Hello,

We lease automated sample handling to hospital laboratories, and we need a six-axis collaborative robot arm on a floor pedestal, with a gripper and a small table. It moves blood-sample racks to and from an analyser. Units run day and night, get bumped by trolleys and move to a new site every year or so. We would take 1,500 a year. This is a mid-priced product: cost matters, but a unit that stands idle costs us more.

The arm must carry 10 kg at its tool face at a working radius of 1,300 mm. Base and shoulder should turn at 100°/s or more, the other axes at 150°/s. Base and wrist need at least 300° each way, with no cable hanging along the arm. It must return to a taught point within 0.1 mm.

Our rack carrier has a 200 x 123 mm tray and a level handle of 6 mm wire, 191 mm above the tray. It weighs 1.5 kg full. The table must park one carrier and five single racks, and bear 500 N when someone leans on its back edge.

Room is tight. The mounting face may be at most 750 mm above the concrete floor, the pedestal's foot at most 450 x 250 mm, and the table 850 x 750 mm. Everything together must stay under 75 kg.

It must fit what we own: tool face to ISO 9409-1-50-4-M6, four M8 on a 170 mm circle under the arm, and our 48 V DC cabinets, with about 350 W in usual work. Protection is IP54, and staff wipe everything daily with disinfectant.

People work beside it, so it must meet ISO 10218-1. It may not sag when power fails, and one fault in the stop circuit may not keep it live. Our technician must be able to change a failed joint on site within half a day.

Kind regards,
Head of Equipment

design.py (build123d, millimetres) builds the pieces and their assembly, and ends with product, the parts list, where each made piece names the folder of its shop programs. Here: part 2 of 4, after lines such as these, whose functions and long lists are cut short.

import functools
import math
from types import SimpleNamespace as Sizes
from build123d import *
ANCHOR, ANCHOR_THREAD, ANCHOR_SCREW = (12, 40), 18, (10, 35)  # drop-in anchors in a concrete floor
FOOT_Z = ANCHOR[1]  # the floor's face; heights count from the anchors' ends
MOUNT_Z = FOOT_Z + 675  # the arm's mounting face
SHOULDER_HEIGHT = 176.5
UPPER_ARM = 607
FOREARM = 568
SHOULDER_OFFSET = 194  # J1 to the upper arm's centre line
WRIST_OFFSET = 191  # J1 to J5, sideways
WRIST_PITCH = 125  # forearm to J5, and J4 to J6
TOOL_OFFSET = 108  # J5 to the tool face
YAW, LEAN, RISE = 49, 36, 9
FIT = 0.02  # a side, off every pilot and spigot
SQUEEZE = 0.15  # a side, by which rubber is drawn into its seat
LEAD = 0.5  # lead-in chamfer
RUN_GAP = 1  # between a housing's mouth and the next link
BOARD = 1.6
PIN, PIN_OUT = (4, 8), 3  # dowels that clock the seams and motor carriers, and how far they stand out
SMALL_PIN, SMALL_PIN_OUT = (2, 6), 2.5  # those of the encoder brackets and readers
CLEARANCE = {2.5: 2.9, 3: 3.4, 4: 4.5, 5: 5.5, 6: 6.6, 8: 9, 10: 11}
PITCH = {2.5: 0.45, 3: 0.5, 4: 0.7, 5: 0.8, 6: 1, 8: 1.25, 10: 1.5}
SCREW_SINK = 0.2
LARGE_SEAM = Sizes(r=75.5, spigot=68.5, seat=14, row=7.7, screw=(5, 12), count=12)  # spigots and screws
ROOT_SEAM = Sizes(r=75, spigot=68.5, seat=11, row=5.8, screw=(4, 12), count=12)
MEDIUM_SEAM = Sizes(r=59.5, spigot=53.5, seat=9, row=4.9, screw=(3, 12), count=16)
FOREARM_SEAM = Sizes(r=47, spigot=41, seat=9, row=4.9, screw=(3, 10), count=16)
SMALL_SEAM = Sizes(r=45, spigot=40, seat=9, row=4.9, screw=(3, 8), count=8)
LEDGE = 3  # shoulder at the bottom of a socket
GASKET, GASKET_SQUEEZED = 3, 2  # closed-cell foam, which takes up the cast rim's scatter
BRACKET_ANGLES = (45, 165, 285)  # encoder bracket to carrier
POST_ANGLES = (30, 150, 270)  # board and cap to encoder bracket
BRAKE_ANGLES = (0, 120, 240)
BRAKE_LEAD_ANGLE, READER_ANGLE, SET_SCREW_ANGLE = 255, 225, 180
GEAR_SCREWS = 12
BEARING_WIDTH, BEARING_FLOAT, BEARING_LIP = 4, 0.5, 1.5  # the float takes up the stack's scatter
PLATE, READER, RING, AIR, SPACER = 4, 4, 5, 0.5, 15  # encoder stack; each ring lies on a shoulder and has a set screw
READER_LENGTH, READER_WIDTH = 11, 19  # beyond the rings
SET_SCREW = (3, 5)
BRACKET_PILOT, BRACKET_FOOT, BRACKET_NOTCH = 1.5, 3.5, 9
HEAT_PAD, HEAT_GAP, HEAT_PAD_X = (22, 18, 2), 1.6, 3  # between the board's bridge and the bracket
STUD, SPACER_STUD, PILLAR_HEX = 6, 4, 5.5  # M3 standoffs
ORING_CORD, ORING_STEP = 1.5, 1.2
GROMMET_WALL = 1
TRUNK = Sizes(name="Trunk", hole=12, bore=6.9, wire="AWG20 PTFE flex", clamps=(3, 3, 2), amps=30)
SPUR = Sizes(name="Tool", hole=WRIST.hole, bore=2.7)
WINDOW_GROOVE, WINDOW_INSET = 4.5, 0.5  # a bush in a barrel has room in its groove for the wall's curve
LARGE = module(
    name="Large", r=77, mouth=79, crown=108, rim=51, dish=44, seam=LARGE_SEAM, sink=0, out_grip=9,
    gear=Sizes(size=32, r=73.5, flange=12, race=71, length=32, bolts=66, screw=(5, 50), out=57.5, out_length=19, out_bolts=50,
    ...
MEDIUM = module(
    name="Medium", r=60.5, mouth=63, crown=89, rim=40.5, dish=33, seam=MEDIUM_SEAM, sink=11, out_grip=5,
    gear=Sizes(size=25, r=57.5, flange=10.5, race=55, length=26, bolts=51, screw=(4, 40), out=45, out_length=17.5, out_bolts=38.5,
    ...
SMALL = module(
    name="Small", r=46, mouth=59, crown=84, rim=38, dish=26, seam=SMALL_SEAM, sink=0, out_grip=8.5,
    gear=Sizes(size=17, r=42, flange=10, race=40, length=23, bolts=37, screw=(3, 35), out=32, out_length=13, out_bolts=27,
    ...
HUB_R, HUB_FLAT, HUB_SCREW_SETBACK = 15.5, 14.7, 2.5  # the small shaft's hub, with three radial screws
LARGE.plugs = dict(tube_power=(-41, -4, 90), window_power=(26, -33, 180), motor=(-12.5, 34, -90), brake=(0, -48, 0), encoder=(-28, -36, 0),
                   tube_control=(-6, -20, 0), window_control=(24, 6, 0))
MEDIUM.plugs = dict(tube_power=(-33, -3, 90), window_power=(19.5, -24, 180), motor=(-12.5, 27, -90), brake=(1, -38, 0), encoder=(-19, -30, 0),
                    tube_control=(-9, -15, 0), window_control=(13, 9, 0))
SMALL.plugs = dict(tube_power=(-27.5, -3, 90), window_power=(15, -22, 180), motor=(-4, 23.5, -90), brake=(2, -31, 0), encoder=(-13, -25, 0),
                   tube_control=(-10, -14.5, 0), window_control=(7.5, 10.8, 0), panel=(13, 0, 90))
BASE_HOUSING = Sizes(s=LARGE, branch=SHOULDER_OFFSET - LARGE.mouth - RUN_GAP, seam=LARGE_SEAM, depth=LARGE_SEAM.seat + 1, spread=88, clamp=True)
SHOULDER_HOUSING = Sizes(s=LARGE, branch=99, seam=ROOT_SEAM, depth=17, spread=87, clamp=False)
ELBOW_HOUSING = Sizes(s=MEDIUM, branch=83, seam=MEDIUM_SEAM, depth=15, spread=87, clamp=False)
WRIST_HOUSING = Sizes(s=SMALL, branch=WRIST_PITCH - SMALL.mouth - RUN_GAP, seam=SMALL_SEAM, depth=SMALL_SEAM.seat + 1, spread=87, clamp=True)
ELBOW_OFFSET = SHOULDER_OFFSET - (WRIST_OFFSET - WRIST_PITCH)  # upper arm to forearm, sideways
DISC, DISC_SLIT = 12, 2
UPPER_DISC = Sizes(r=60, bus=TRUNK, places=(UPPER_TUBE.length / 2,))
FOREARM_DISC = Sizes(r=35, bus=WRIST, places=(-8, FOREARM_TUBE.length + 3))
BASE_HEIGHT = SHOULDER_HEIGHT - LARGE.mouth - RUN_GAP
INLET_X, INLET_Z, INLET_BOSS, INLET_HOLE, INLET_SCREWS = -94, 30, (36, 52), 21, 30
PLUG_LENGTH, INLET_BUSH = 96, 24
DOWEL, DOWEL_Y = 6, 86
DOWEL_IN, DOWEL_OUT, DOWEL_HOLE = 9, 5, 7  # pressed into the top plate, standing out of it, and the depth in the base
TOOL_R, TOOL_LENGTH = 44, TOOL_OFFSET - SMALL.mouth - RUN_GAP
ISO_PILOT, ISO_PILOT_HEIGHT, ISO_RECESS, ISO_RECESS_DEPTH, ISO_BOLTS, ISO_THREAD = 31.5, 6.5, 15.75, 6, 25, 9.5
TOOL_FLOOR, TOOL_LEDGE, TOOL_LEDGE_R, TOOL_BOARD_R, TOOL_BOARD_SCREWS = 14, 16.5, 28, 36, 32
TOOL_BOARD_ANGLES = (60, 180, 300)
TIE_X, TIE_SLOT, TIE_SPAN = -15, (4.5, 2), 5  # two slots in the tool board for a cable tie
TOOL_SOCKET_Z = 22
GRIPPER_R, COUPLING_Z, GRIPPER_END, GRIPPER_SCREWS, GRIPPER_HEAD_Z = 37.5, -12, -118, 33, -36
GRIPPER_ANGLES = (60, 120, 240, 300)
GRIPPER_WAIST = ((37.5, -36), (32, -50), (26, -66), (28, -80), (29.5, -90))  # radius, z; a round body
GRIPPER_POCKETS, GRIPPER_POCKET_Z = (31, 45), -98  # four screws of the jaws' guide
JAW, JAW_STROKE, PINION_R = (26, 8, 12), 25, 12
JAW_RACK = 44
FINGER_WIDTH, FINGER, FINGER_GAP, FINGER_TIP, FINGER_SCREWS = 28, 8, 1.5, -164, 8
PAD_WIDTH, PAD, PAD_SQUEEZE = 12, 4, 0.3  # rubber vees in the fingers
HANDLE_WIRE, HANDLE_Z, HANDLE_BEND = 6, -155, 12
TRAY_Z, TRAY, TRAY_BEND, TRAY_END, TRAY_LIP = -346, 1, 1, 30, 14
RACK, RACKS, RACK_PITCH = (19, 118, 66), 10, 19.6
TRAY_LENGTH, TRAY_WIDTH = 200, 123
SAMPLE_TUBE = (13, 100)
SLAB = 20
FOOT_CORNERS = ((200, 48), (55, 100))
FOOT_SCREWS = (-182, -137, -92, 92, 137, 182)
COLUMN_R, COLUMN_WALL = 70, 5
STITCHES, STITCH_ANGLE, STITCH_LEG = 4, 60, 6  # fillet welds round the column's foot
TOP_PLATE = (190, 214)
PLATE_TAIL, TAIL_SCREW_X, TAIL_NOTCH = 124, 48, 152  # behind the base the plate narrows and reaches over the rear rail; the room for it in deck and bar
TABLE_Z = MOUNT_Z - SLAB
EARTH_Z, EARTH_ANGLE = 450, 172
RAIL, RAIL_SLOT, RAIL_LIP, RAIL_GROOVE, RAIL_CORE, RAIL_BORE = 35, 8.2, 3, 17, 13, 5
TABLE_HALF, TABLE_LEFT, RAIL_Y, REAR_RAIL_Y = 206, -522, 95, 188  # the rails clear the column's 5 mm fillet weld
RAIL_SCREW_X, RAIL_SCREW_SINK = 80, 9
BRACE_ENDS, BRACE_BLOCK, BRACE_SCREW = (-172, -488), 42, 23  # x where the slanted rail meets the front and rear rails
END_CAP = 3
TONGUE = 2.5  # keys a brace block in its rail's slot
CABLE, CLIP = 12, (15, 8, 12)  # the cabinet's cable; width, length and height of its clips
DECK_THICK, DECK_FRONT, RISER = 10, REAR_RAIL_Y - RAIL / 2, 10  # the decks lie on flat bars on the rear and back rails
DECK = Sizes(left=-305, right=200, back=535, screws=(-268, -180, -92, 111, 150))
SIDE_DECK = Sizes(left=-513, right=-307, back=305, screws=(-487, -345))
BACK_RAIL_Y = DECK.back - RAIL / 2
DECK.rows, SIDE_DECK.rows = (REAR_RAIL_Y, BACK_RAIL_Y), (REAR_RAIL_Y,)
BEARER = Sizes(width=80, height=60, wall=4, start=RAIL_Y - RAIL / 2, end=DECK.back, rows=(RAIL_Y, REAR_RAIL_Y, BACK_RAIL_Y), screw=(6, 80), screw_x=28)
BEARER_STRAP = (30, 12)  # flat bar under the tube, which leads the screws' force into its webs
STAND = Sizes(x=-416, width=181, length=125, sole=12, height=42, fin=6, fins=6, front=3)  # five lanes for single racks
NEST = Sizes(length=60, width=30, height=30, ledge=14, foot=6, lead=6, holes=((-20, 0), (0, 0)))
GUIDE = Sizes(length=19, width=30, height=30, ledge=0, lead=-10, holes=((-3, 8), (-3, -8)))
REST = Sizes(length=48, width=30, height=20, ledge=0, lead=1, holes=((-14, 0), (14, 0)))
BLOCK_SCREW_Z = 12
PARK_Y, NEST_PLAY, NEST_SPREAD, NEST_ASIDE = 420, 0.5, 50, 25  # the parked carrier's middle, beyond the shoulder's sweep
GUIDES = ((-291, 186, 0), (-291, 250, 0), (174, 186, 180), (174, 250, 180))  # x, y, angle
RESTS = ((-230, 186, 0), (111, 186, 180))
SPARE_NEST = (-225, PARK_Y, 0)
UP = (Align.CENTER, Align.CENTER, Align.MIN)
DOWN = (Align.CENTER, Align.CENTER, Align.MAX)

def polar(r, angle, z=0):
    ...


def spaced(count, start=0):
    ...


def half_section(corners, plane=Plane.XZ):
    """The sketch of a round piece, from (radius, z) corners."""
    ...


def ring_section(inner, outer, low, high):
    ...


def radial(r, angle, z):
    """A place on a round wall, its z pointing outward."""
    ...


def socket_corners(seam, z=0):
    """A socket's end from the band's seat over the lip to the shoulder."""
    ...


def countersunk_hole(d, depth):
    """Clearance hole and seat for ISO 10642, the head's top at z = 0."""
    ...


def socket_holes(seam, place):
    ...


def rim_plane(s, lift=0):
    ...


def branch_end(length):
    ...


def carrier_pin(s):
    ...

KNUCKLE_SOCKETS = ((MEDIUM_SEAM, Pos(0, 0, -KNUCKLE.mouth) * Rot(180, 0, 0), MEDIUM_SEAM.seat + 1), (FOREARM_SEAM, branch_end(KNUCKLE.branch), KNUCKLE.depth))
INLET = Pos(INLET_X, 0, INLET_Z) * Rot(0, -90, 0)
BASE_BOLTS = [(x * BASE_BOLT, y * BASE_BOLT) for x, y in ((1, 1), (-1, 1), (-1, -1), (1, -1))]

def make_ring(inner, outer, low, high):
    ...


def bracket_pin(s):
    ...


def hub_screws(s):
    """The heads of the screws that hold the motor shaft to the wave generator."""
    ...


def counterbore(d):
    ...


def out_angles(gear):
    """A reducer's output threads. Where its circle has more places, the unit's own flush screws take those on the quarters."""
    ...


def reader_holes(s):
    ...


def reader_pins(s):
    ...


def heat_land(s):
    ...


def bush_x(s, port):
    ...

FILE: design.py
def make_wave_generator(s):
    """The reducer's hollow input shaft with its cam and flexible bearing."""
    g = s.gear
    end, cam, cam_z = s.out_z - g.boss_length, 1.27 * g.size - 1.3, s.out_z + 5.5
    with BuildPart() as shaft:
        revolve(half_section([(g.bore, end), (g.input - 0.01, end), (g.input - 0.01, cam_z), (cam, cam_z, LEAD), (cam, cam_z + 0.35 * g.size, LEAD),
                              (g.input - 0.01, cam_z + 0.35 * g.size), (g.input - 0.01, s.input_z, LEAD), (g.bore, s.input_z)]))
        with Locations(*hub_screws(s)):
            Cylinder(1.5, s.hub_screw[1] + 1.5, align=DOWN, mode=Mode.SUBTRACT)
    return shaft.part


def make_stator(s):
    m = s.motor
    with BuildPart() as stack:
        with BuildSketch(Plane.XY.offset(s.stack_z)):
            Circle(m.r)
            Circle(m.gap, mode=Mode.SUBTRACT)
            with PolarLocations(m.gap, m.slots):
                Rectangle(2.4, 1.2, mode=Mode.SUBTRACT)
        extrude(amount=m.stack)
    return stack.part


def make_winding(s):
    """The coils' ends on one face of the stack."""
    m = s.motor
    with BuildPart() as winding:
        revolve(half_section([(m.gap + 1.3, 0), (m.r - m.rim, 0), (m.r - m.rim, m.winding, 1), (m.gap + 1.3, m.winding, 1)]))
        with Locations((0, 0, m.winding)), PolarLocations((m.gap + m.r) / 2, m.slots, s.lead_angle + 180 / m.slots):
            Box(m.r - m.gap, 1, 1.5 * m.winding, mode=Mode.SUBTRACT)
    return winding.part


def make_rotor(s):
    m = s.motor
    with BuildPart() as rotor:
        with BuildSketch(Plane.XY.offset(s.stack_z - 2)):
            Circle(m.gap - 0.6)
            Circle(m.bore, mode=Mode.SUBTRACT)
            with PolarLocations(m.gap - 0.6, m.poles):
                Rectangle(4, 0.5, mode=Mode.SUBTRACT)
        extrude(amount=m.stack + 4)
    return rotor.part


def make_brake(s):
    """Magnet with coil and springs, armature and end plate; the disc runs in the slit between the last two."""
    b, z = s.brake, s.back_z
    top, hub, slit = z + b.length, s.journal + 3, b.bolts - b.screw[0] - 0.5
    with BuildPart() as brake:
        revolve(half_section([(hub, z), (b.r, z, LEAD), (b.r, top - 4.2), (b.r - 1, top - 4.2), (b.r - 1, top - 1.8), (b.r, top - 1.8), (b.r, top), (hub, top),
                              (hub, top - 1.8), (slit, top - 1.8), (slit, top - 4.2), (hub, top - 4.2)]))
        with Locations(*(polar(b.bolts, a, top) for a in BRAKE_ANGLES)):
            CounterBoreHole(CLEARANCE[b.screw[0]] / 2, b.screw[0], top - s.brake_head_z)
    return brake.part


def make_brake_disc(s):
    b = s.brake
    top, hub, lining = s.back_z + b.length, s.journal + 2.5, b.bolts - b.screw[0] - 1
    with BuildPart() as disc:
        revolve(half_section([(0, s.flats_z), (hub, s.flats_z), (hub, top - 4), (lining, top - 4), (lining, top - 2), (hub, top - 2), (hub, top), (0, top)]))
        with BuildSketch(Plane.XY.offset(s.flats_z)):
            Circle(s.journal - 0.22)
            Rectangle(2 * s.journal - 1.94, 2 * s.journal, mode=Mode.INTERSECT)
        extrude(amount=b.length, mode=Mode.SUBTRACT)
    return disc.part


def set_screw(bore, z):
    """The outer end of an encoder ring's set screw, whose tip bears on the shaft."""
    return radial(bore - FIT + SET_SCREW[1], SET_SCREW_ANGLE, z + RING / 2)


def make_encoder_ring(s, bore, z):
    with BuildPart() as ring:
        revolve(ring_section(bore, s.ring, z, z + RING))
        with Locations(set_screw(bore, z)):
            Hole(SET_SCREW[0] / 2, SET_SCREW[1] + 3)
    return ring.part


def make_motor_encoder_ring(s):
    return make_encoder_ring(s, s.ring_bore, s.ring_z)


def make_output_encoder_ring(s):
    return make_encoder_ring(s, s.out_ring_bore, s.out_ring_z)


def make_encoder_reader(s):
    """One head between the two rings, with a sensor on each face."""
    with BuildPart() as reader:
        with Locations(Rot(0, 0, READER_ANGLE) * Pos(s.ring + READER_LENGTH, 0, s.reader_z + READER / 2)):
            Box(s.ring + READER_LENGTH - s.tube - 3, READER_WIDTH, READER, align=(Align.MAX, Align.CENTER, Align.CENTER))
            Box(5, 7.2, 3, mode=Mode.SUBTRACT)  # JST SH socket
        for d, places in ((CLEARANCE[2.5], reader_holes(s)), (SMALL_PIN[0] + FIT, reader_pins(s))):
            with Locations(*places):
                Cylinder(d / 2, s.board_z, align=UP, mode=Mode.SUBTRACT)
    return reader.part


def make_grommet(s):
    bore = s.tube - s.tube_wall + SQUEEZE
    with BuildPart() as grommet:
        revolve(half_section([(bore - GROMMET_WALL, -4, -0.6), (bore, -4, 0.3), (bore, 0), (s.tube, 0), (s.tube, 1), (bore - GROMMET_WALL, 1, -1.5)]))
    return grommet.part


def make_cable_bush(bus, wall=BOARD, head=2):
    seat, bore = bus.hole / 2 + SQUEEZE, bus.bore / 2
    with BuildPart() as bush:
        revolve(half_section([(bore, -1, -LEAD), (seat + 0.3, -1), (seat + 1, 0), (seat, 0), (seat, wall), (seat + 1, wall), (seat + 1, wall + head, LEAD), (bore, wall + head, -LEAD)]))
    return bush.part


def make_window_bush(bus):
    return make_cable_bush(bus, WINDOW_GROOVE, 1)


def make_cable_disc(disc):
    with BuildPart() as foam:
        with BuildSketch():
            Circle(disc.r)
            Circle(disc.bus.bore / 2, mode=Mode.SUBTRACT)
            Rectangle(disc.r + 1, DISC_SLIT, align=(Align.MIN, Align.CENTER), mode=Mode.SUBTRACT)
        extrude(amount=DISC)
    return foam.part


def make_heat_pad():
    with BuildPart() as pad:
        Box(*HEAT_PAD)
    return pad.part


def make_oring(s):
    with BuildPart() as ring:
        Torus(s.motor.r + 1 + ORING_CORD / 2, ORING_CORD / 2)
    return ring.part


# ================================================================ Standard parts
KEY = {2.5: 2, 3: 2.5, 4: 3, 5: 4, 6: 5, 8: 6}
SMALL_KEY = {3: 2, 4: 2.5, 5: 3, 6: 4, 8: 5, 10: 6}


def make_screw(head, d, length, key, depth):
    with BuildPart() as screw:
        revolve(half_section([(0, -length), (d / 2, -length, d / 10), *head, (0, head[-1][1])]))
        with BuildSketch(Plane.XY.offset(head[-1][1])):
            RegularPolygon(key / 2, 6, major_radius=False)
        extrude(amount=-depth, mode=Mode.SUBTRACT)
    return screw.part


@functools.cache
def make_cap_screw(d, length):  # ISO 4762
    head = {2.5: 4.5, 3: 5.5, 4: 7, 5: 8.5, 6: 10, 8: 13}[d] / 2
    return make_screw([(d / 2, 0), (head, 0), (head, d)], d, length, KEY[d], d / 2)


@functools.cache
def make_countersunk_screw(d, length):  # ISO 10642
    return make_screw([(d / 2, -0.62 * d), (1.12 * d, 0)], d, length, SMALL_KEY[d], 0.4 * d)


@functools.cache
def make_button_screw(d, length):  # ISO 7380
    head = {3: 5.7, 5: 9.5, 6: 10.5}[d] / 2
    return make_screw([(d / 2, 0), (head, 0), (head, 0.15 * d), (0.5 * head, 0.55 * d)], d, length, SMALL_KEY[d], 0.35 * d)


@functools.cache
def make_standoff(length, stud=STUD):
    with BuildPart() as standoff:
        with BuildSketch():
            RegularPolygon(PILLAR_HEX / 2, 6, major_radius=False)
        extrude(amount=length)
        Cylinder(1.5, stud, align=DOWN)
        with Locations((0, 0, length)):
            Hole(1.5, 7)
    return standoff.part


@functools.cache
def make_dowel(d, length):  # ISO 2338
    with BuildPart() as dowel:
        revolve(half_section([(0, 0), (d / 2, 0, d / 10), (d / 2, length, d / 10), (0, length)]))
    return dowel.part


@functools.cache
def make_set_screw(d, length):  # ISO 4026
    return make_screw([(d / 2, 0)], d, length, d / 2, 2)


def make_anchor():
    with BuildPart() as anchor:
        Cylinder(ANCHOR[0] / 2, ANCHOR[1], align=DOWN)
        Hole(ANCHOR_SCREW[0] / 2, ANCHOR_THREAD)
    return anchor.part


def raceway(r):
    """The deep groove, or the row of balls that runs in it."""
    return [(r, 0.3 * BEARING_WIDTH), (r - 0.5, 0.5 * BEARING_WIDTH), (r, 0.7 * BEARING_WIDTH)]


def make_bearing_inner_ring(inner, outer):
    land = inner + (outer - inner) / 3
    with BuildPart() as ring:
        revolve(half_section([(inner, 0), (land, 0), *raceway(land), (land, BEARING_WIDTH), (inner, BEARING_WIDTH)]))
    return ring.part


def make_bearing_outer_ring(inner, outer):
    race, seal = outer - (outer - inner) / 3, inner + (outer - inner) / 3 + 0.1
    with BuildPart() as ring:
        revolve(half_section([(race, 0), (outer, 0, 0.2), (outer, BEARING_WIDTH, 0.2), (race, BEARING_WIDTH), (race, BEARING_WIDTH - 0.3),
                              (seal, BEARING_WIDTH - 0.3), *raceway(seal)[::-1], (seal, 0.3), (race, 0.3)]))
    return ring.part


# ================================================================ Base connector
LATCH = Pos(0, 0, 21.5) * Rot(90, 0, 0)  # two pegs for the plug's spring lever


def make_inlet():
    """Square metal bulkhead housing, size 3 A; z points out of the base."""
    with BuildPart() as inlet:
        with BuildSketch():
            RectangleRounded(38, 28, 4)
            with GridLocations(INLET_SCREWS, 1, 2, 1):
                Circle(CLEARANCE[3] / 2, mode=Mode.SUBTRACT)
        extrude(amount=4)
        with BuildSketch():
            RectangleRounded(23, 23, 3)
        extrude(amount=24)
        Cylinder(INLET_HOLE / 2 - 0.3, 8, align=DOWN)
        with Locations(LATCH):
            Cylinder(1.5, 24)
    return inlet.part


def make_inlet_bush():
    with BuildPart() as bush:
        Cylinder(INLET_HOLE / 2 + SQUEEZE, 4)
        Hole(TRUNK.bore / 2)
    return bush.part


def make_inlet_plug():
    with BuildPart() as plug:
        with BuildSketch(Plane.XY.offset(18)):
            RectangleRounded(27, 27, 4)
        with BuildSketch(Plane.XY.offset(76)):
            RectangleRounded(24, 24, 6)
        loft()
        with Locations((0, 0, 20)):  # locking lever
            Box(16, 31, 14, align=UP)
        with BuildSketch(Plane.XY.offset(18)):
            RectangleRounded(23, 23, 3)
        extrude(amount=6, mode=Mode.SUBTRACT)
        with Locations(LATCH):
            Hole(1.55)
        with BuildSketch(Plane.XY.offset(76), Plane.XY.offset(83)):  # cable gland
            RegularPolygon(11, 6, major_radius=False)
        extrude(amount=5)
        revolve(half_section([(0, 76), (10, 76), (10, PLUG_LENGTH, -3), (0, PLUG_LENGTH)]))
    return plug.part


# ================================================================ Tool flange
TOOL_SOCKET = radial(TOOL_R, 0, TOOL_SOCKET_Z)


def tool_corners():
    pilot = ISO_PILOT - 0.01  # h8
    return [(0, ISO_RECESS_DEPTH), (ISO_RECESS, ISO_RECESS_DEPTH), (ISO_RECESS, 0, LEAD), (pilot, 0, LEAD), (pilot, ISO_PILOT_HEIGHT), (TOOL_R, ISO_PILOT_HEIGHT, 3),
            (TOOL_R, TOOL_LENGTH - SMALL_SEAM.seat), *socket_corners(SMALL_SEAM, TOOL_LENGTH), (SMALL_SEAM.spigot - LEDGE, TOOL_LEDGE),
            (TOOL_LEDGE_R, TOOL_LEDGE), (TOOL_LEDGE_R, TOOL_FLOOR), (0, TOOL_FLOOR)]


def make_tool_flange():
    with BuildPart() as flange:
        revolve(half_section(tool_corners()))
        add(socket_holes(SMALL_SEAM, Pos(0, 0, TOOL_LENGTH)), mode=Mode.SUBTRACT)
        with PolarLocations(ISO_BOLTS, 4, 45):
            Cylinder(3, ISO_THREAD + 1.5, align=UP, mode=Mode.SUBTRACT)
        with Locations((ISO_BOLTS, 0)):
            Cylinder(DOWEL / 2, 7.5, align=UP, mode=Mode.SUBTRACT)
        with Locations(*(polar(TOOL_BOARD_SCREWS, a, TOOL_LEDGE) for a in TOOL_BOARD_ANGLES)):
            Cylinder(1.5, 7.5, align=DOWN, mode=Mode.SUBTRACT)
        with Locations(TOOL_SOCKET):
            Cylinder(4, 9, align=DOWN, mode=Mode.SUBTRACT)
    return flange.part


def make_tool_board():
    with BuildPart() as board:
        with BuildSketch():
            Circle(TOOL_BOARD_R)
            with Locations((TOOL_BOARD_R, 0)):  # clears the socket
                Rectangle(12, 2 * TOOL_BOARD_R, mode=Mode.SUBTRACT)
            with Locations(*(polar(TOOL_BOARD_SCREWS, a) for a in TOOL_BOARD_ANGLES)):
                Circle(1.6, mode=Mode.SUBTRACT)
            with Locations((TIE_X, 0)), GridLocations(1, TIE_SPAN, 1, 2):
                SlotOverall(*TIE_SLOT, mode=Mode.SUBTRACT)
        extrude(amount=BOARD)
    return board.part


def make_tool_socket():  # M8, eight pins, IEC 61076-2-104
    with BuildPart() as socket:
        Cylinder(4, 8, align=DOWN)
        Cylinder(4, 7, align=UP)
        with BuildSketch():
            RegularPolygon(5, 6, major_radius=False)
        extrude(amount=2)
    return socket.part


def make_tool_plug():
    with BuildPart() as plug:
        revolve(half_section([(4, 2), (5, 2, LEAD), (5, 18, -3), (0, 18), (0, 7), (4, 7)]))
        with Locations(Pos(0, 0, 13) * Rot(0, 90, 0)):
            Cone(4.5, 3.5, 14, align=UP)
    return plug.part


# ================================================================ Gripper and rack carrier
def make_gripper_coupling():
    with BuildPart() as coupling:
        revolve(half_section([(0, COUPLING_Z), (GRIPPER_R, COUPLING_Z, LEAD), (GRIPPER_R, ISO_PILOT_HEIGHT - 1, LEAD), (ISO_PILOT + FIT, ISO_PILOT_HEIGHT - 1, LEAD), (ISO_PILOT + FIT, 0), (0, 0)]))
        with Locations(Pos(0, 0, COUPLING_Z) * Rot(180, 0, 0)):
            with PolarLocations(ISO_BOLTS, 4, 45):
                CounterBoreHole(CLEARANCE[6] / 2, counterbore(6) / 2, 6)
            with Locations(*(polar(GRIPPER_SCREWS, a) for a in GRIPPER_ANGLES)):
                Hole(2, 8)
        with Locations((ISO_BOLTS, 0)):
            Cylinder(DOWEL / 2 + FIT, 7, align=DOWN, mode=Mode.SUBTRACT)
    return coupling.part


def make_gripper():
    with BuildPart() as body:
        with BuildSketch(Plane.XZ):
            with BuildLine():
                Polyline(GRIPPER_WAIST[-1], (GRIPPER_WAIST[-1][0], GRIPPER_END), (0, GRIPPER_END), (0, COUPLING_Z), (GRIPPER_R, COUPLING_Z), GRIPPER_WAIST[0])
                Spline(*GRIPPER_WAIST, tangents=[(0, -1), (0, -1)])
            make_face()
        revolve()
        fillet(body.edges().sort_by(Axis.Z)[0], 2)
        with Locations(*(polar(GRIPPER_SCREWS, a, GRIPPER_HEAD_Z) for a in GRIPPER_ANGLES)):
            Cylinder(CLEARANCE[4] / 2, 30, align=UP, mode=Mode.SUBTRACT)
            Cylinder(4, 30, align=DOWN, mode=Mode.SUBTRACT)
        with Locations((0, 0, GRIPPER_POCKET_Z)), GridLocations(*GRIPPER_POCKETS, 2, 2):
            Cylinder(4, 30, align=DOWN, mode=Mode.SUBTRACT)
            Cylinder(2, 2.5, align=DOWN)
        extrude(jaw_guide(0.05), GRIPPER_R, both=True, mode=Mode.SUBTRACT)
        with Locations((0, 0, GRIPPER_END + 5)):
            Cylinder(PINION_R + 0.05, 11.3, align=UP, mode=Mode.SUBTRACT)
    return body.part


def make_gripper_pinion():
    return make_ring(0, PINION_R, GRIPPER_END + 10.2, GRIPPER_END + 16.2)


def jaw_guide(play=0):
    with BuildSketch(Plane.XZ) as guide:
        with Locations((0, GRIPPER_END + 3)):
            Rectangle(12 + 2 * play, 6 + 2 * play)
        with Locations((0, GRIPPER_END + 7)):
            Rectangle(20 + 2 * play, 6 + 2 * play)
    return guide.sketch


FINGER_HOLES = [Pos(x, -FINGER_GAP - FINGER - JAW[1], GRIPPER_END - 7) * Rot(90, 0, 0) for x in (FINGER_SCREWS, -FINGER_SCREWS)]


def make_gripper_jaw():
    with BuildPart() as jaw:
        extrude(Pos(0, JAW_RACK - FINGER_GAP - FINGER - JAW[1], 0) * jaw_guide(), JAW_RACK)
        with Locations((0, -FINGER_GAP - FINGER, GRIPPER_END)):
            Box(12, JAW[1], 2, align=(Align.CENTER, Align.MAX, Align.CENTER))
        split(bisect_by=Plane.YZ.offset(0.5), keep=Keep.TOP)  # the two racks pass each other
        with Locations((0, -FINGER_GAP - FINGER, GRIPPER_END - 0.5)):
            Box(*JAW, align=(Align.CENTER, Align.MAX, Align.MAX))
        with Locations(*FINGER_HOLES):
            Hole(CLEARANCE[4] / 2)
    return jaw.part


def make_finger():
    """A slot near its tip takes the pad."""
    with BuildPart() as finger:
        with BuildSketch(Plane.XZ.offset(FINGER_GAP)), Locations((0, FINGER_TIP)):
            RectangleRounded(FINGER_WIDTH, GRIPPER_END - 1 - FINGER_TIP, 2, align=(Align.CENTER, Align.MIN))
        extrude(amount=FINGER)
        with Locations((0, -FINGER_GAP - PAD / 2, HANDLE_Z)):
            Box(FINGER_WIDTH, PAD, PAD_WIDTH, mode=Mode.SUBTRACT)
        with Locations(*FINGER_HOLES):
            Hole(2)
    return finger.part


PAD_PLACE = Pos(0, -FINGER_GAP - PAD, HANDLE_Z) * Rot(-90, 0, 0)


def make_finger_pad():
    apex = FINGER_GAP + PAD - (HANDLE_WIRE / 2 - PAD_SQUEEZE) * math.sqrt(2)
    with BuildPart() as pad:
        Box(FINGER_WIDTH, PAD_WIDTH, PAD, align=UP)
        with BuildSketch(Plane.YZ):
            Polygon((0, apex), (PAD, apex + PAD), (-PAD, apex + PAD), align=None)
        extrude(amount=FINGER_WIDTH / 2, both=True, mode=Mode.SUBTRACT)
    return pad.part


HANDLE_HALF, HANDLE_FOOT = (TRAY_LENGTH + HANDLE_WIRE) / 2, TRAY_Z + 6


def make_handle():
    with BuildPart() as handle:
        with BuildLine(Plane.XZ) as path:
            FilletPolyline((-HANDLE_HALF, HANDLE_FOOT), (-HANDLE_HALF, HANDLE_Z), (HANDLE_HALF, HANDLE_Z), (HANDLE_HALF, HANDLE_FOOT), radius=HANDLE_BEND)
        with BuildSketch(Plane.XY.offset(HANDLE_FOOT)), Locations((-HANDLE_HALF, 0)):
            Circle(HANDLE_WIRE / 2)
        sweep(path=path.line)
    return handle.part


TRAY_RELIEF = 5  # each flange stops this short of the corner


def make_tray():
    with BuildPart() as tray:
        for plane, width, height, length in ((Plane.XZ, TRAY_LENGTH, TRAY_END, TRAY_WIDTH), (Plane.YZ, TRAY_WIDTH, TRAY_LIP, TRAY_LENGTH)):
            side = [(width / 2, 0, -TRAY_BEND - TRAY), (width / 2, height), (width / 2 - TRAY, height), (width / 2 - TRAY, TRAY, -TRAY_BEND)]
            extrude(half_section(side + [(-c[0], *c[1:]) for c in side[::-1]], plane), length / 2 - TRAY_RELIEF, both=True)
    return tray.part


def make_rack():
    width, length, height = RACK
    with BuildPart() as rack:
        with BuildSketch():
            RectangleRounded(width, length, 3)
        extrude(amount=height)
        with Locations((0, 0, height)), GridLocations(1, length / 5.5, 1, 5):
            Hole(SAMPLE_TUBE[0] / 2 + 0.1, height - 10)
        with Locations((0, 0, 0.3 * height), (0, 0, 0.68 * height)), GridLocations(1, length, 1, 2):
            Box(width - 8, 9, 0.26 * height, mode=Mode.SUBTRACT)
    return rack.part


def make_sample_tube():
    r, length = SAMPLE_TUBE[0] / 2, SAMPLE_TUBE[1]
    with BuildPart() as tube:
        revolve(half_section([(0, 0), (r, 0, -4), (r, length - 16), (r + 1.5, length - 16), (r + 1.5, length, 1), (0, length)]))
    return tube.part


# ================================================================ Pedestal and table
def foot_corners():
    quarter = list(FOOT_CORNERS)
    half = quarter + [(-x, y) for x, y in quarter[::-1]]
    return half + [(-x, -y) for x, y in half]


def make_foot():
    with BuildPart() as foot:
        with BuildSketch():
            Polygon(*foot_corners(), align=None)
        extrude(amount=SLAB)
        with Locations(*((x, 0, SLAB) for x in FOOT_SCREWS)):
            add(countersunk_hole(10, SLAB), mode=Mode.SUBTRACT)
    return foot.part


EARTH = radial(COLUMN_R, EARTH_ANGLE, EARTH_Z)


def make_column():
    with BuildPart() as column:
        revolve(ring_section(COLUMN_R - COLUMN_WALL, COLUMN_R, SLAB, TABLE_Z - FOOT_Z))
        with Locations(EARTH):
            Hole(2.5, COLUMN_WALL + 1)
    return column.part


def make_column_weld():
    with BuildPart() as bead:
        revolve(half_section([(COLUMN_R, SLAB), (COLUMN_R + STITCH_LEG, SLAB), (COLUMN_R, SLAB + STITCH_LEG)]), revolution_arc=STITCH_ANGLE)
    return bead.part


RAIL_SCREWS = [(side * x, y) for x, y in ((RAIL_SCREW_X, -RAIL_Y), (RAIL_SCREW_X, RAIL_Y), (TAIL_SCREW_X, REAR_RAIL_Y)) for side in (-1, 1)]


def top_plate_outline():
    x, y = (v / 2 for v in TOP_PLATE)
    half = [(x, -y), (x, y), (PLATE_TAIL / 2, REAR_RAIL_Y + RAIL / 2)]
    with BuildSketch() as outline:
        Polygon(*half, *((-x, y) for x, y in half[::-1]), align=None)
        fillet(outline.vertices(), 4)
    return outline.sketch


def make_top_plate():
    """Its face, threads and dowel holes are cut after welding, with the pedestal standing on its foot on the portal mill."""
    with BuildPart() as plate:
        extrude(top_plate_outline(), -SLAB)
        with Locations(*BASE_BOLTS):
            Hole(4)
        with Locations(*RAIL_SCREWS):
            CounterBoreHole(CLEARANCE[6] / 2, counterbore(6) / 2, RAIL_SCREW_SINK)
        with PolarLocations(DOWEL_Y, 2, 90):
            Hole(DOWEL / 2, DOWEL_IN + 0.5)
    return plate.part


def rail_corners():
    """The slotted profile's outline."""
    half, slot, groove, core = RAIL / 2, RAIL_SLOT / 2, RAIL_GROOVE / 2, RAIL_CORE / 2
    flank = [(core, core - 2), (core + groove - core + 2, groove), (half - RAIL_LIP, groove), (half - RAIL_LIP, slot), (half, slot), (half, half - 1.5)]
    side = [(x, -y) for x, y in flank[::-1]] + flank
    return [(x * c - y * s, x * s + y * c) for c, s in ((1, 0), (0, 1), (-1, 0), (0, -1)) for x, y in side]


def make_rail(rail):
    """Along x, with tapped ends, and cross holes for screws whose heads lie in the slot on the -y side."""
    with BuildPart() as bar:
        with BuildSketch(Plane.YZ.offset(rail.start)):
            Polygon(*rail_corners(), align=None)
            Circle(RAIL_BORE / 2, mode=Mode.SUBTRACT)
        extrude(amount=rail.end - rail.start)
        for x in rail.taps:
            with Locations(Pos(x, 0, 0) * Rot(0, 90, 0)):
                Hole(3, RAIL_TAP)
        for x in rail.holes:
            with Locations(Pos(x, -RAIL / 2, 0) * Rot(90, 0, 0)):
                CounterBoreHole(CLEARANCE[6] / 2, counterbore(6) / 2, (RAIL - RAIL_CORE) / 2)
    return bar.part

BRACE_START, BRACE_END = Vector(BRACE_ENDS[0], RAIL / 2 - RAIL_Y), Vector(BRACE_ENDS[1], REAR_RAIL_Y - RAIL / 2)
BRACE_ANGLE = math.degrees(math.atan2((BRACE_END - BRACE_START).Y, (BRACE_END - BRACE_START).X))
BRACE_HALF, SIDE_X, RAIL_TAP = (BRACE_END - BRACE_START).length / 2 - BRACE_BLOCK, TABLE_HALF - RAIL / 2, 16
FRONT_RAIL = Sizes(start=-TABLE_HALF, end=TABLE_HALF, taps=(), holes=(BRACE_ENDS[0] - BRACE_SCREW, SIDE_X))
MIDDLE_RAIL = Sizes(start=-TOP_PLATE[0] / 2, end=TABLE_HALF - RAIL, taps=(TABLE_HALF - RAIL,), holes=())
REAR_RAIL = Sizes(start=-TABLE_HALF, end=-TABLE_LEFT, taps=(), holes=(-BRACE_ENDS[1] - BRACE_SCREW, -SIDE_X))
SIDE_RAIL = Sizes(start=BRACE_START.Y, end=BRACE_END.Y, taps=(BRACE_START.Y, BRACE_END.Y), holes=(RAIL_Y,))
BACK_RAIL = Sizes(start=DECK.left + END_CAP, end=DECK.right - END_CAP, taps=(), holes=())
BRACE_RAIL = Sizes(start=-BRACE_HALF, end=BRACE_HALF, taps=(-BRACE_HALF, BRACE_HALF), holes=())
BLOCK_HEAD = radial(BRACE_BLOCK - 8, BRACE_ANGLE, 0) * Rot(180, 0, 0)
BLOCK_THREAD = Pos(-BRACE_SCREW, -TONGUE, 0) * Rot(90, 0, 0)


def block_corners():
    half = RAIL / 2 / math.sin(math.radians(BRACE_ANGLE))
    ends = [polar(BRACE_BLOCK, BRACE_ANGLE) + polar(RAIL / 2, BRACE_ANGLE + turn) for turn in (-90, 90)]
    return [(-half, 0), (half - 3, 0), (half - 3, -3 * math.tan(math.radians(BRACE_ANGLE))), *((p.X, p.Y) for p in ends)]


def tongue_corners():
    left, right, *rest = block_corners()
    return [left, (left[0] + 2 * TONGUE, -TONGUE), (right[0], -TONGUE), *rest]


def make_brace_block():
    """Joins the slanted rail's square end to the side of a straight one."""
    with BuildPart() as block:
        with BuildSketch():
            Polygon(*block_corners(), align=None)
        extrude(amount=RAIL / 2, both=True)
        with BuildSketch():
            Polygon(*tongue_corners(), align=None)
        extrude(amount=RAIL_SLOT / 2 - 0.1, both=True)
        with Locations(BLOCK_HEAD):
            Cylinder(CLEARANCE[6] / 2, 10, align=DOWN, mode=Mode.SUBTRACT)
            Cylinder(counterbore(6) / 2, 2 * BRACE_BLOCK, align=UP, mode=Mode.SUBTRACT)
        with Locations(BLOCK_THREAD):
            Cylinder(3, 17.5 + TONGUE, align=DOWN, mode=Mode.SUBTRACT)
    return block.part


def make_end_cap():
    with BuildPart() as cap:
        with BuildSketch():
            RectangleRounded(RAIL, RAIL, 2)
        extrude(amount=END_CAP)
        Cylinder(RAIL_BORE / 2 + 0.04, 5, align=DOWN)
    return cap.part


def make_cable_clip():
    """The cable lies along z; the foot is on the -y side."""
    width, length, height = CLIP
    with BuildPart() as clip:
        with BuildSketch():
            with Locations((0, -width / 2)):
                RectangleRounded(width, height, 1, align=(Align.CENTER, Align.MIN))
            Circle(CABLE / 2, mode=Mode.SUBTRACT)
        extrude(amount=length / 2, both=True)
    return clip.part


def make_slot_nut():
    """Its shoulders bear under the slot's lips; z = 0 is the rail's face."""
    with BuildPart() as nut:
        with Locations((0, 0, -RAIL_LIP)):
            Box(10, RAIL_GROOVE - 1, 4, align=DOWN)
            Box(10, RAIL_SLOT - 0.2, RAIL_LIP - 1, align=UP)
        Hole(3)
    return nut.part


def on_deck(x, y, angle=0):
    return Pos(x, y, DECK_THICK) * Rot(0, 0, angle)


def nest_place(angle, half, aside):
    """A nest that faces this way, its back just clear of the parked tray."""
    return on_deck(0, PARK_Y, angle) * Pos(NEST.ledge - NEST.length / 2 - half - NEST_PLAY, aside)


NEST.places = [*(nest_place(a, TRAY_LENGTH / 2, NEST_ASIDE) for a in (0, 180)),  # beside the handle's legs
               *(nest_place(a, TRAY_WIDTH / 2, side * NEST_SPREAD) for a in (90, 270) for side in (1, -1)), on_deck(*SPARE_NEST)]
GUIDE.places, REST.places = ([on_deck(*at) for at in places] for places in (GUIDES, RESTS))
BLOCK_SCREWS = [at * Pos(x, y, BLOCK_SCREW_Z) for block in (NEST, GUIDE, REST) for at in block.places for x, y in block.holes]
LANE = (STAND.width - STAND.fin) / (STAND.fins - 1)
STAND_AT = on_deck(STAND.x, DECK_FRONT + STAND.front)
STAND_SCREWS = [Pos(side * LANE, STAND.length / 2, STAND.sole - SCREW_SINK) for side in (1, -1)]
FRONT_SCREWS = [Pos(side * 1.5 * LANE, (STAND.sole + STAND.height) / 2, STAND.front) for side in (1, -1)]
STAND_FRONT = Rot(90, 0, 0)
DECK.threads, SIDE_DECK.threads = BLOCK_SCREWS, [STAND_AT * at for at in STAND_SCREWS]
DECK_SCREWS = [(x, y) for d in (SIDE_DECK, DECK) for y in d.rows for x in d.screws]
DECK_BAR = Sizes(start=SIDE_DECK.left, end=-TAIL_NOTCH / 2, y=REAR_RAIL_Y)
SHORT_BAR = Sizes(start=TAIL_NOTCH / 2, end=DECK.right, y=REAR_RAIL_Y)
BACK_BAR = Sizes(start=DECK.left, end=DECK.right, y=BACK_RAIL_Y)
BEARER_SCREWS = [(side * BEARER.screw_x, y) for y in BEARER.rows for side in (-1, 1)]


def deck_outline(d):
    with BuildSketch() as outline:
        with Locations((d.left, DECK_FRONT)):
            Rectangle(d.right - d.left, d.back - DECK_FRONT, align=Align.MIN)
        with Locations((0, REAR_RAIL_Y)):
            Rectangle(TAIL_NOTCH, RAIL + 3, mode=Mode.SUBTRACT)
        fillet(outline.vertices(), 2)
    return outline.sketch


def make_deck(d):
    with BuildPart() as deck:
        extrude(deck_outline(d), DECK_THICK)
        with Locations(*((x, y, DECK_THICK - SCREW_SINK) for y in d.rows for x in d.screws)):
            add(countersunk_hole(6, DECK_THICK), mode=Mode.SUBTRACT)
        with Locations(*d.threads):
            Hole(2)
    return deck.part


def bar_holes(b):
    return [x for x, y in DECK_SCREWS if y == b.y and b.start < x < b.end]


def make_deck_bar(b):
    with BuildPart() as bar:
        with Locations((b.start, 0, 0)):
            Box(b.end - b.start, RAIL, RISER, align=(Align.MIN, Align.CENTER, Align.CENTER))
        with Locations(*((x, 0) for x in bar_holes(b))):
            Hole(CLEARANCE[6] / 2)
    return bar.part


def make_deck_bearer():
    b = BEARER
    with BuildPart() as bearer:
        with BuildSketch(Plane.XZ.offset(-b.start)):
            Rectangle(b.width, b.height)
            Rectangle(b.width - 2 * b.wall, b.height - 2 * b.wall, mode=Mode.SUBTRACT)
        extrude(amount=b.start - b.end)
        with Locations(*BEARER_SCREWS):
            Hole(CLEARANCE[6] / 2)
    return bearer.part


def make_bearer_strap():
    with BuildPart() as strap:
        Box(BEARER.width, *BEARER_STRAP)
        with GridLocations(2 * BEARER.screw_x, 1, 2, 1):
            Hole(CLEARANCE[6] / 2)
    return strap.part


def nest_corners(b):
    end, back = b.length / 2, b.length / 2 - b.ledge
    ledge = [(end, b.foot, 1), (back, b.foot, -2)] if b.ledge else []
    return [(-end, 0), (end, 0), *ledge, (back, b.height, b.lead), (-end, b.height, 1)]


def make_nest(b):
    """A block with a lead-in, which carries or locates a tray that is set down."""
    with BuildPart() as nest:
        extrude(half_section(nest_corners(b)), b.width / 2, both=True)
        with Locations(*((x, y, BLOCK_SCREW_Z) for x, y in b.holes)):
            Cylinder(CLEARANCE[4] / 2, BLOCK_SCREW_Z, align=DOWN, mode=Mode.SUBTRACT)
            Cylinder(counterbore(4) / 2, b.height, align=UP, mode=Mode.SUBTRACT)
    return nest.part


def stand_corners():
    fins = [(k * LANE - STAND.width / 2 + x, z) for k in range(STAND.fins)
            for x, z in ((0, STAND.sole), (0, STAND.height), (STAND.fin, STAND.height), (STAND.fin, STAND.sole))]
    return [(STAND.width / 2, 0), *fins[-2:0:-1], (-STAND.width / 2, 0)]


def make_rack_stand():
    with BuildPart() as stand:
        extrude(half_section(stand_corners()), -STAND.length)
        with Locations(*STAND_SCREWS):
            add(countersunk_hole(4, STAND.sole), mode=Mode.SUBTRACT)
        with Locations(STAND_FRONT), Locations(*FRONT_SCREWS):
            Hole(1.5, STAND.front + 8)
    return stand.part


def make_stand_front():
    with BuildPart() as front:
        with BuildSketch():
            with Locations((0, STAND.sole)):
                Rectangle(STAND.width, STAND.height - STAND.sole, align=(Align.CENTER, Align.MIN))
        extrude(amount=STAND.front)
        with Locations(*FRONT_SCREWS):
            add(countersunk_hole(3, STAND.front), mode=Mode.SUBTRACT)
    return front.part


# ================================================================ Where the links stand
Z = Vector(0, 0, 1)
AHEAD = polar(1, YAW)
SIDE = Z.cross(AHEAD)
UPPER_WAY = Z * math.cos(math.radians(LEAN)) - AHEAD * math.sin(math.radians(LEAN))
FORE_WAY = AHEAD * math.cos(math.radians(RISE)) + Z * math.sin(math.radians(RISE))
FLIP = Rot(180, 0, 0)
SUNK, SMALL_SUNK = Pos(0, 0, PIN_OUT - PIN[1]), Pos(0, 0, SMALL_PIN_OUT - SMALL_PIN[1])  # dowels in their holes


def frame(origin, x, z):
    return Plane(origin, x_dir=x, z_dir=z).location


FOOT = Pos(0, 0, FOOT_Z)
MOUNT = Pos(0, 0, MOUNT_Z)
J1 = frame(Z * (MOUNT_Z + SHOULDER_HEIGHT), SIDE, Z)
J2 = frame(J1.position + SIDE * SHOULDER_OFFSET, UPPER_WAY, SIDE)
J3 = frame(J2.position + UPPER_WAY * UPPER_ARM, -UPPER_WAY, SIDE)
ELBOW = frame(J3.position - SIDE * ELBOW_OFFSET, FORE_WAY, -SIDE)
J4 = frame(ELBOW.position + FORE_WAY * FOREARM, -FORE_WAY, -SIDE)
J5 = frame(J4.position + SIDE * WRIST_PITCH, -SIDE, -AHEAD)
J6 = frame(J5.position + AHEAD * WRIST_PITCH, -AHEAD, Z)
TOOL = Pos(J6.position - Z * TOOL_OFFSET)  # the tool face looks down
TABLE = Pos(0, 0, TABLE_Z)
RAILS = Pos(0, 0, TABLE_Z - RAIL / 2)
DECKS = Pos(0, 0, TABLE_Z + RISER)
STRAPS = Pos(0, 0, TABLE_Z - RAIL - BEARER.height - BEARER_STRAP[1] / 2)

# Each seam, by the socket's end, and the link that has the socket
SEAMS = {
    "J1": Sizes(seam=LARGE_SEAM, at=MOUNT * Pos(0, 0, BASE_HEIGHT), link="base"),
    "J2": Sizes(seam=LARGE_SEAM, at=J1 * branch_end(BASE_HOUSING.branch), link="shoulder"),
    "upper arm, low": Sizes(seam=ROOT_SEAM, at=J2 * branch_end(SHOULDER_HOUSING.branch), link="upper arm"),
    "upper arm, high": Sizes(seam=MEDIUM_SEAM, at=J3 * branch_end(ELBOW_HOUSING.branch), link="upper arm"),
    "J3": Sizes(seam=MEDIUM_SEAM, at=ELBOW * KNUCKLE_SOCKETS[0][1], link="forearm"),
    "forearm, near": Sizes(seam=FOREARM_SEAM, at=ELBOW * KNUCKLE_SOCKETS[1][1], link="forearm"),
    "forearm, far": Sizes(seam=SMALL_SEAM, at=J4 * branch_end(WRIST_HOUSING.branch), link="forearm"),
    "J4": Sizes(seam=SMALL_SEAM, at=J5 * branch_end(WRIST_HOUSING.branch), link="wrist 1"),
    "J5": Sizes(seam=SMALL_SEAM, at=J6 * branch_end(WRIST_HOUSING.branch), link="wrist 2"),
    "J6": Sizes(seam=SMALL_SEAM, at=TOOL * Pos(0, 0, TOOL_LENGTH), link="hand"),
}
LINKS = ("base", "shoulder", "upper arm", "forearm", "wrist 1", "wrist 2", "hand")


def joint(name, s, at, link, housing, cap, travel, speed):
    return Sizes(name=name, s=s, at=at, out=SEAMS[name].at * Pos(0, 0, s.mouth + RUN_GAP), link=link, out_link=SEAMS[name].link,
                 housing=housing, cap=cap, travel=travel, speed=speed)


FULL_TURNS, ELBOW_BEND = [-360, 360], 90 + LEAN - RISE  # the elbow goes 160 each way from straight
JOINTS = [
    joint("J1", LARGE, J1, "shoulder", "Base housing-1", "Large cap-1", FULL_TURNS, 120),
    joint("J2", LARGE, J2, "upper arm", "Shoulder housing-1", "Large cap-2", FULL_TURNS, 120),
    joint("J3", MEDIUM, J3, "upper arm", "Elbow housing-1", "Medium cap-1", [-160 - ELBOW_BEND, 160 - ELBOW_BEND], 180),
    joint("J4", SMALL, J4, "forearm", "Wrist housing-1", "Panel cap-1", FULL_TURNS, 180),
    joint("J5", SMALL, J5, "wrist 1", "Wrist housing-2", "Small cap-1", FULL_TURNS, 180),
    joint("J6", SMALL, J6, "wrist 2", "Wrist housing-3", "Small cap-2", FULL_TURNS, 180),
]


PARKED_Z = TABLE_Z + RISER + DECK_THICK + NEST.foot - TRAY_Z  # the tool face, with the carrier in its nests


def reach_to(x, y, z):
    """The joints' angles that bring the tool face to this point without turning it."""
    out = math.sqrt(x ** 2 + y ** 2 - WRIST_OFFSET ** 2)
    ahead, up = out - WRIST_PITCH, z + TOOL_OFFSET - J1.position.Z
    bend = math.acos((ahead ** 2 + up ** 2 - UPPER_ARM ** 2 - FOREARM ** 2) / (2 * UPPER_ARM * FOREARM))
    yaw = math.degrees(math.atan2(y, x) - math.atan2(WRIST_OFFSET, out)) - YAW
    shoulder = math.degrees(math.atan2(ahead, up) - math.atan2(FOREARM * math.sin(bend), UPPER_ARM + FOREARM * math.cos(bend))) + LEAN
    elbow = math.degrees(bend) - ELBOW_BEND
    return {j.name: round(angle, 3) for j, angle in zip(JOINTS, (yaw, shoulder, elbow, shoulder + elbow, 0, -yaw))}


def module_places(s):
    """Where each piece stands in a module; the output's pieces are turned with the link that it drives."""
    def circle(r, angles, z, turn=Location()):
        return [Rot(0, 0, a) * Pos(r, 0, z) * turn for a in angles]

    here, hexagon = [Location()], Rot(0, 0, 30)
    return {
        "case": {"flexspline": here, "motor carrier": here, "stator": here, "winding": [Pos(0, 0, s.stack_top), Pos(0, 0, s.stack_z) * FLIP],
                 "carrier pin": [carrier_pin(s) * SUNK], "O-ring": [Pos(0, 0, s.gear_z + ORING_STEP / 2)], "bearing outer ring": [Pos(0, 0, s.floor_z)],
                 "gear screw": circle(s.gear.bolts, spaced(GEAR_SCREWS, 180 / GEAR_SCREWS), s.race_z, FLIP),
                 "brake": here, "brake screw": circle(s.brake.bolts, BRAKE_ANGLES, s.brake_head_z),
                 "bracket pin": [bracket_pin(s) * SMALL_SUNK], "encoder bracket": here, "bracket screw": circle(s.bracket.screws, BRACKET_ANGLES, s.foot_z + BRACKET_FOOT),
                 "reader pin": [Pos(at + Z * s.reader_z) * SMALL_SUNK for at in reader_pins(s)], "encoder reader": here,
                 "reader screw": [Pos(at + Z * (s.reader_z + READER)) for at in reader_holes(s)],
                 "thermal pad": [Pos(heat_land(s) + Z * HEAT_GAP / 2)] * s.bracket.heat_pad,
                 "board spacer": circle(s.post_circle, POST_ANGLES, s.reader_z, hexagon), "drive board": [Pos(0, 0, s.board_z)],
                 "cap post": circle(s.post_circle, POST_ANGLES, s.board_z + BOARD, hexagon),
                 "cap gasket": [rim_plane(s, (GASKET_SQUEEZED - GASKET) / 2).location]},
        "rotor": {"wave generator": here, "motor shaft": here, "rotor": here, "shaft screw": hub_screws(s), "bearing inner ring": [Pos(0, 0, s.floor_z)],
                  "tube bearing outer ring": [Pos(0, 0, s.input_z)], "brake disc": here, "motor encoder ring": here, "motor ring screw": [set_screw(s.ring_bore, s.ring_z)]},
        "output": {"rigid ring": here, "output flange": here, "cable tube": here, "tube bearing inner ring": [Pos(0, 0, s.input_z)],
                   "output screw": circle(s.gear.out_bolts, out_angles(s.gear), s.out_head_z, FLIP),
                   "grommet": [Pos(0, 0, s.tube_top), Pos(0, 0, s.tube_z - 1) * FLIP]},
        "tail": {"output encoder ring": here, "output ring screw": [set_screw(s.out_ring_bore, s.out_ring_z)]},  # on the output, its screw toward the low side of the rim
    }


def in_modules(s, kind, piece):
    """The copies of one piece in all joints of a size."""
    role, places = next((role, kinds[kind]) for role, kinds in module_places(s).items() if kind in kinds)
    return [(j.out if role == "output" else j.at) * place * piece for j in JOINTS if j.s is s for place in places]


def at_seams(seam, piece, places=(Location(),), running=False):
    return [e.at * place * piece for name, e in SEAMS.items() if e.seam is seam and (name[0] == "J" or not running) for place in places]


def placed(piece, places, at=Location()):
    return [at * place * piece for place in places]


CAP_SCREWS = [j.at * Pos(polar(j.s.post_circle, a, j.s.post_top + 2 + BOARD * (j.at is J4))) for j in JOINTS for a in POST_ANGLES]
BUSHES = [Sizes(j=j, port=port, bus=SPUR if (j.name, port) == ("J6", "tube") else j.s.buses[port], at=j.at * Pos(bush_x(j.s, port), 0, j.s.board_z))
          for j in JOINTS for port in ("window", "tube")]
UPPER_DISC.at, FOREARM_DISC.at = ([SEAMS[key].at * Pos(0, 0, z) for z in disc.places] for key, disc in (("upper arm, low", UPPER_DISC), ("forearm, near", FOREARM_DISC)))
INLET_BUSH_AT = MOUNT * INLET * Pos(0, 0, -INLET_BUSH)
BOTH_JAWS = [TOOL, TOOL * Rot(0, 0, 180)]
RACK_PLACES = [TOOL * Pos((k - (RACKS - 1) / 2) * RACK_PITCH, 0, TRAY_Z + TRAY) for k in range(RACKS)]
FRONT_AT, MIDDLE_AT, REAR_AT = RAILS * Pos(0, -RAIL_Y), RAILS * Pos(0, RAIL_Y), RAILS * Pos(0, REAR_RAIL_Y) * Rot(0, 0, 180)
BACK_AT = RAILS * Pos(0, BACK_RAIL_Y)
SIDE_AT, BRACE_AT = RAILS * Pos(SIDE_X, 0) * Rot(0, 0, 90), RAILS * Pos((BRACE_START + BRACE_END) / 2) * Rot(0, 0, BRACE_ANGLE)
BLOCKS = [RAILS * Pos(BRACE_START), RAILS * Pos(BRACE_END) * Rot(0, 0, 180)]
FRAME_SCREWS = [at * Pos(x, -RAIL_CORE / 2) * Rot(90, 0, 0) for at, rail in ((FRONT_AT, FRONT_RAIL), (REAR_AT, REAR_RAIL), (SIDE_AT, SIDE_RAIL)) for x in rail.holes]
END_CAPS = [at * Pos(x, 0) * Rot(0, math.copysign(90, x), 0) for at, x in (
    (FRONT_AT, FRONT_RAIL.start), (FRONT_AT, FRONT_RAIL.end), (REAR_AT, REAR_RAIL.start), (REAR_AT, REAR_RAIL.end), (MIDDLE_AT, MIDDLE_RAIL.start),
    (BACK_AT, BACK_RAIL.start), (BACK_AT, BACK_RAIL.end))]
CLIPS = [TABLE * Pos(-155, 10 - RAIL_Y, CLIP[0] / 2) * Rot(90, 90, 0), *(TABLE * Pos(-(TOP_PLATE[0] + CLIP[0]) / 2, y, SLAB / 2) * Rot(90, 0, 90) for y in (-20, 77))]
SLOT_NUTS = [*(TABLE * Pos(x, y) for x, y in RAIL_SCREWS + DECK_SCREWS), *(TABLE * Pos(x, y, -RAIL) * FLIP for x, y in BEARER_SCREWS)]


# ================================================================ Parts list
GREY, WHITE, BLUE = "#bfc0c1 paint", "#f3f2ee paint", "#262b8f rubber"
SEAM_NAMES = (("Large", LARGE_SEAM), ("Root", ROOT_SEAM), ("Medium", MEDIUM_SEAM), ("Forearm", FOREARM_SEAM), ("Small", SMALL_SEAM))


def point(place, *xyz):
    return list((place * Pos(*xyz)).position)


def way(place, x=0, y=0, z=1):
    return list((place * Pos(x, y, z)).position - place.position)


def female(d, place, depth, start=0):
    """A thread that goes in along -z of its place."""
    return {"male": False, "d": d, "pitch": PITCH[d], "from": point(place, 0, 0, -start), "to": point(place, 0, 0, -depth)}


def made(material, finish, *names, **more):
    return {name: {"folder": name.lower().replace(" ", "_"), "material": material, "finish": finish, **more} for name in names}


def unit(bought, material, finish, grams, **more):
    return {"bought": bought, "material": material, "finish": finish, "grams": grams, **more}


def screw(standard, d, length, **more):
    return {"bought": f"ISO{standard} M{d}x{length}", **more}


def dowel(d, length):
    return {"bought": f"ISO2338 {d}x{length}"}


def standoff(length, stud=STUD):
    return unit(f"brass hexagon pillar M3, {length} long, with a {stud} mm stud", "brass", "brass", round(0.21 * length, 1),
                threads=[female(3, Pos(0, 0, length), 7), {**female(3, Location(), stud), "male": True}])


def cable_bush(bus, hole, wall, grams):
    return unit(f"slit cable grommet for a {hole} mm hole, {wall:g} long, grips {bus.bore} mm", "rubber NBR", "black rubber", grams)


def module_pieces(s):
    g, m, b = s.gear, s.motor, s.brake
    gear = f"strain wave reducer, sealed hollow unit {g.size} with crossed roller bearing, 100 to 1, {g.rated} N m average, {g.peak} N m peak, bore {2 * g.bore:g}"
    motor = f"frameless torque motor {2 * m.r:g} x {m.stack}, bore {2 * m.bore:g}, {m.torque} N m, {m.peak} N m peak, 48 V, {m.rpm} rpm"
    brake = f"spring-applied hollow brake {b.torque} N m, 48 V, {b.ohms} ohms, {2 * b.r} x {b.length}"
    encoder = f"dual magnetic ring encoder {2 * s.ring}, absolute, 17 and 19 bit, with a Wiegand turn counter that needs no supply, SPI, 3.3 V"
    bearing, tube_bearing = (unit(f"thin section ball bearing, series 67, {2 * inner:g} x {2 * outer:g} x {BEARING_WIDTH}, sealed", "bearing steel", "bright steel", round(inner / 3.8, 1))
                             for inner, outer in ((s.journal, s.bearing), s.tube_bearing))
    pieces = {
        "flexspline": unit(gear, "alloy steel", "grey steel", g.grams[0]),
        "rigid ring": unit(gear, "bearing steel", "bright steel", g.grams[1],
                           threads=[female(g.out_screw[0], Pos(polar(g.out_bolts, a, s.out_z)) * FLIP, s.out_depth, g.out_clear) for a in out_angles(g)]),
        "wave generator": unit(gear, "alloy steel", "bright steel", g.grams[2],
                               threads=[female(3, head, s.hub_screw[1] + 1.5, s.hub_top - s.input_z) if g.input_bolts else female(3, head, HUB_FLAT - g.bore, HUB_FLAT - g.input)
                                        for head in hub_screws(s)]),
        "stator": unit(motor, "laminated silicon steel", "steel", m.grams[0]),
        "winding": unit(motor, "copper, potted", "copper", m.grams[1] / 2),
        "rotor": unit(motor, "steel ring with neodymium magnets", "nickel", m.grams[2]),
        "brake": unit(brake, "steel", "blackened steel", b.grams[0]),
        "brake disc": unit(brake, "steel with friction lining", "#6b5a45 plastic", b.grams[1]),
        **{f"{kind} encoder ring": unit(encoder, "aluminium hub with magnetic track", "grey steel", grams, threads=[female(SET_SCREW[0], set_screw(bore, z), SET_SCREW[1])])
           for kind, grams, bore, z in (("motor", 10, s.ring_bore, s.ring_z), ("output", 12, s.out_ring_bore, s.out_ring_z))},
        "encoder reader": unit(encoder, "glass epoxy, potted", "black plastic", 4),
        "bearing inner ring": bearing,
        "bearing outer ring": bearing,
        "tube bearing inner ring": tube_bearing,
        "tube bearing outer ring": tube_bearing,
        "O-ring": {"bought": f"ORING {2 * m.r + 2:g}x{ORING_CORD}", "material": "rubber NBR"},
        "grommet": unit(f"open grommet for a {2 * (s.tube - s.tube_wall):g} mm bore", "rubber NBR", "black rubber", 0.4),
        "gear screw": screw(4762, *g.screw), "output screw": screw(4762, *g.out_screw), "shaft screw": screw(4762, *s.hub_screw),
        "brake screw": screw(4762, *b.screw), "bracket screw": screw(4762, 3, 8), "reader screw": screw(4762, 2.5, 8),
        "motor ring screw": screw(4026, *SET_SCREW),
        "output ring screw": unit("set screw M{} x {} with nylon tip".format(*SET_SCREW), "steel", "blackened steel", 0.2,  # at 0.1 N m it spares the thin tube
                                  threads=[{**female(SET_SCREW[0], Location(), SET_SCREW[1]), "male": True}]),
        "carrier pin": dowel(*PIN), "bracket pin": dowel(*SMALL_PIN), "reader pin": dowel(*SMALL_PIN),
        "board spacer": standoff(SPACER, SPACER_STUD), "cap post": standoff(s.post),
    }
    if s.bracket.heat_pad:
        pieces["thermal pad"] = unit("thermal pad {} x {} x {}, 3 W/m K, adhesive on one side".format(*HEAT_PAD), "silicone", "#7f9bb5 rubber", 2.4)
    return {**{f"{s.name} {kind}": entry for kind, entry in pieces.items()},
            **made("aluminium 6061-T6", "aluminium", f"{s.name} motor carrier", f"{s.name} encoder bracket", f"{s.name} cable tube"),
            **made("aluminium 7075-T6", "aluminium", f"{s.name} output flange"),
            **made("steel C45", "blackened steel", f"{s.name} motor shaft"),
            **made("FR4", "green", f"{s.name} drive board"),
            **made("acetal (POM)", "white plastic", f"{s.name} slide ring"),
            **made("foam", "#e6e6e3 rubber", f"{s.name} cap gasket")}
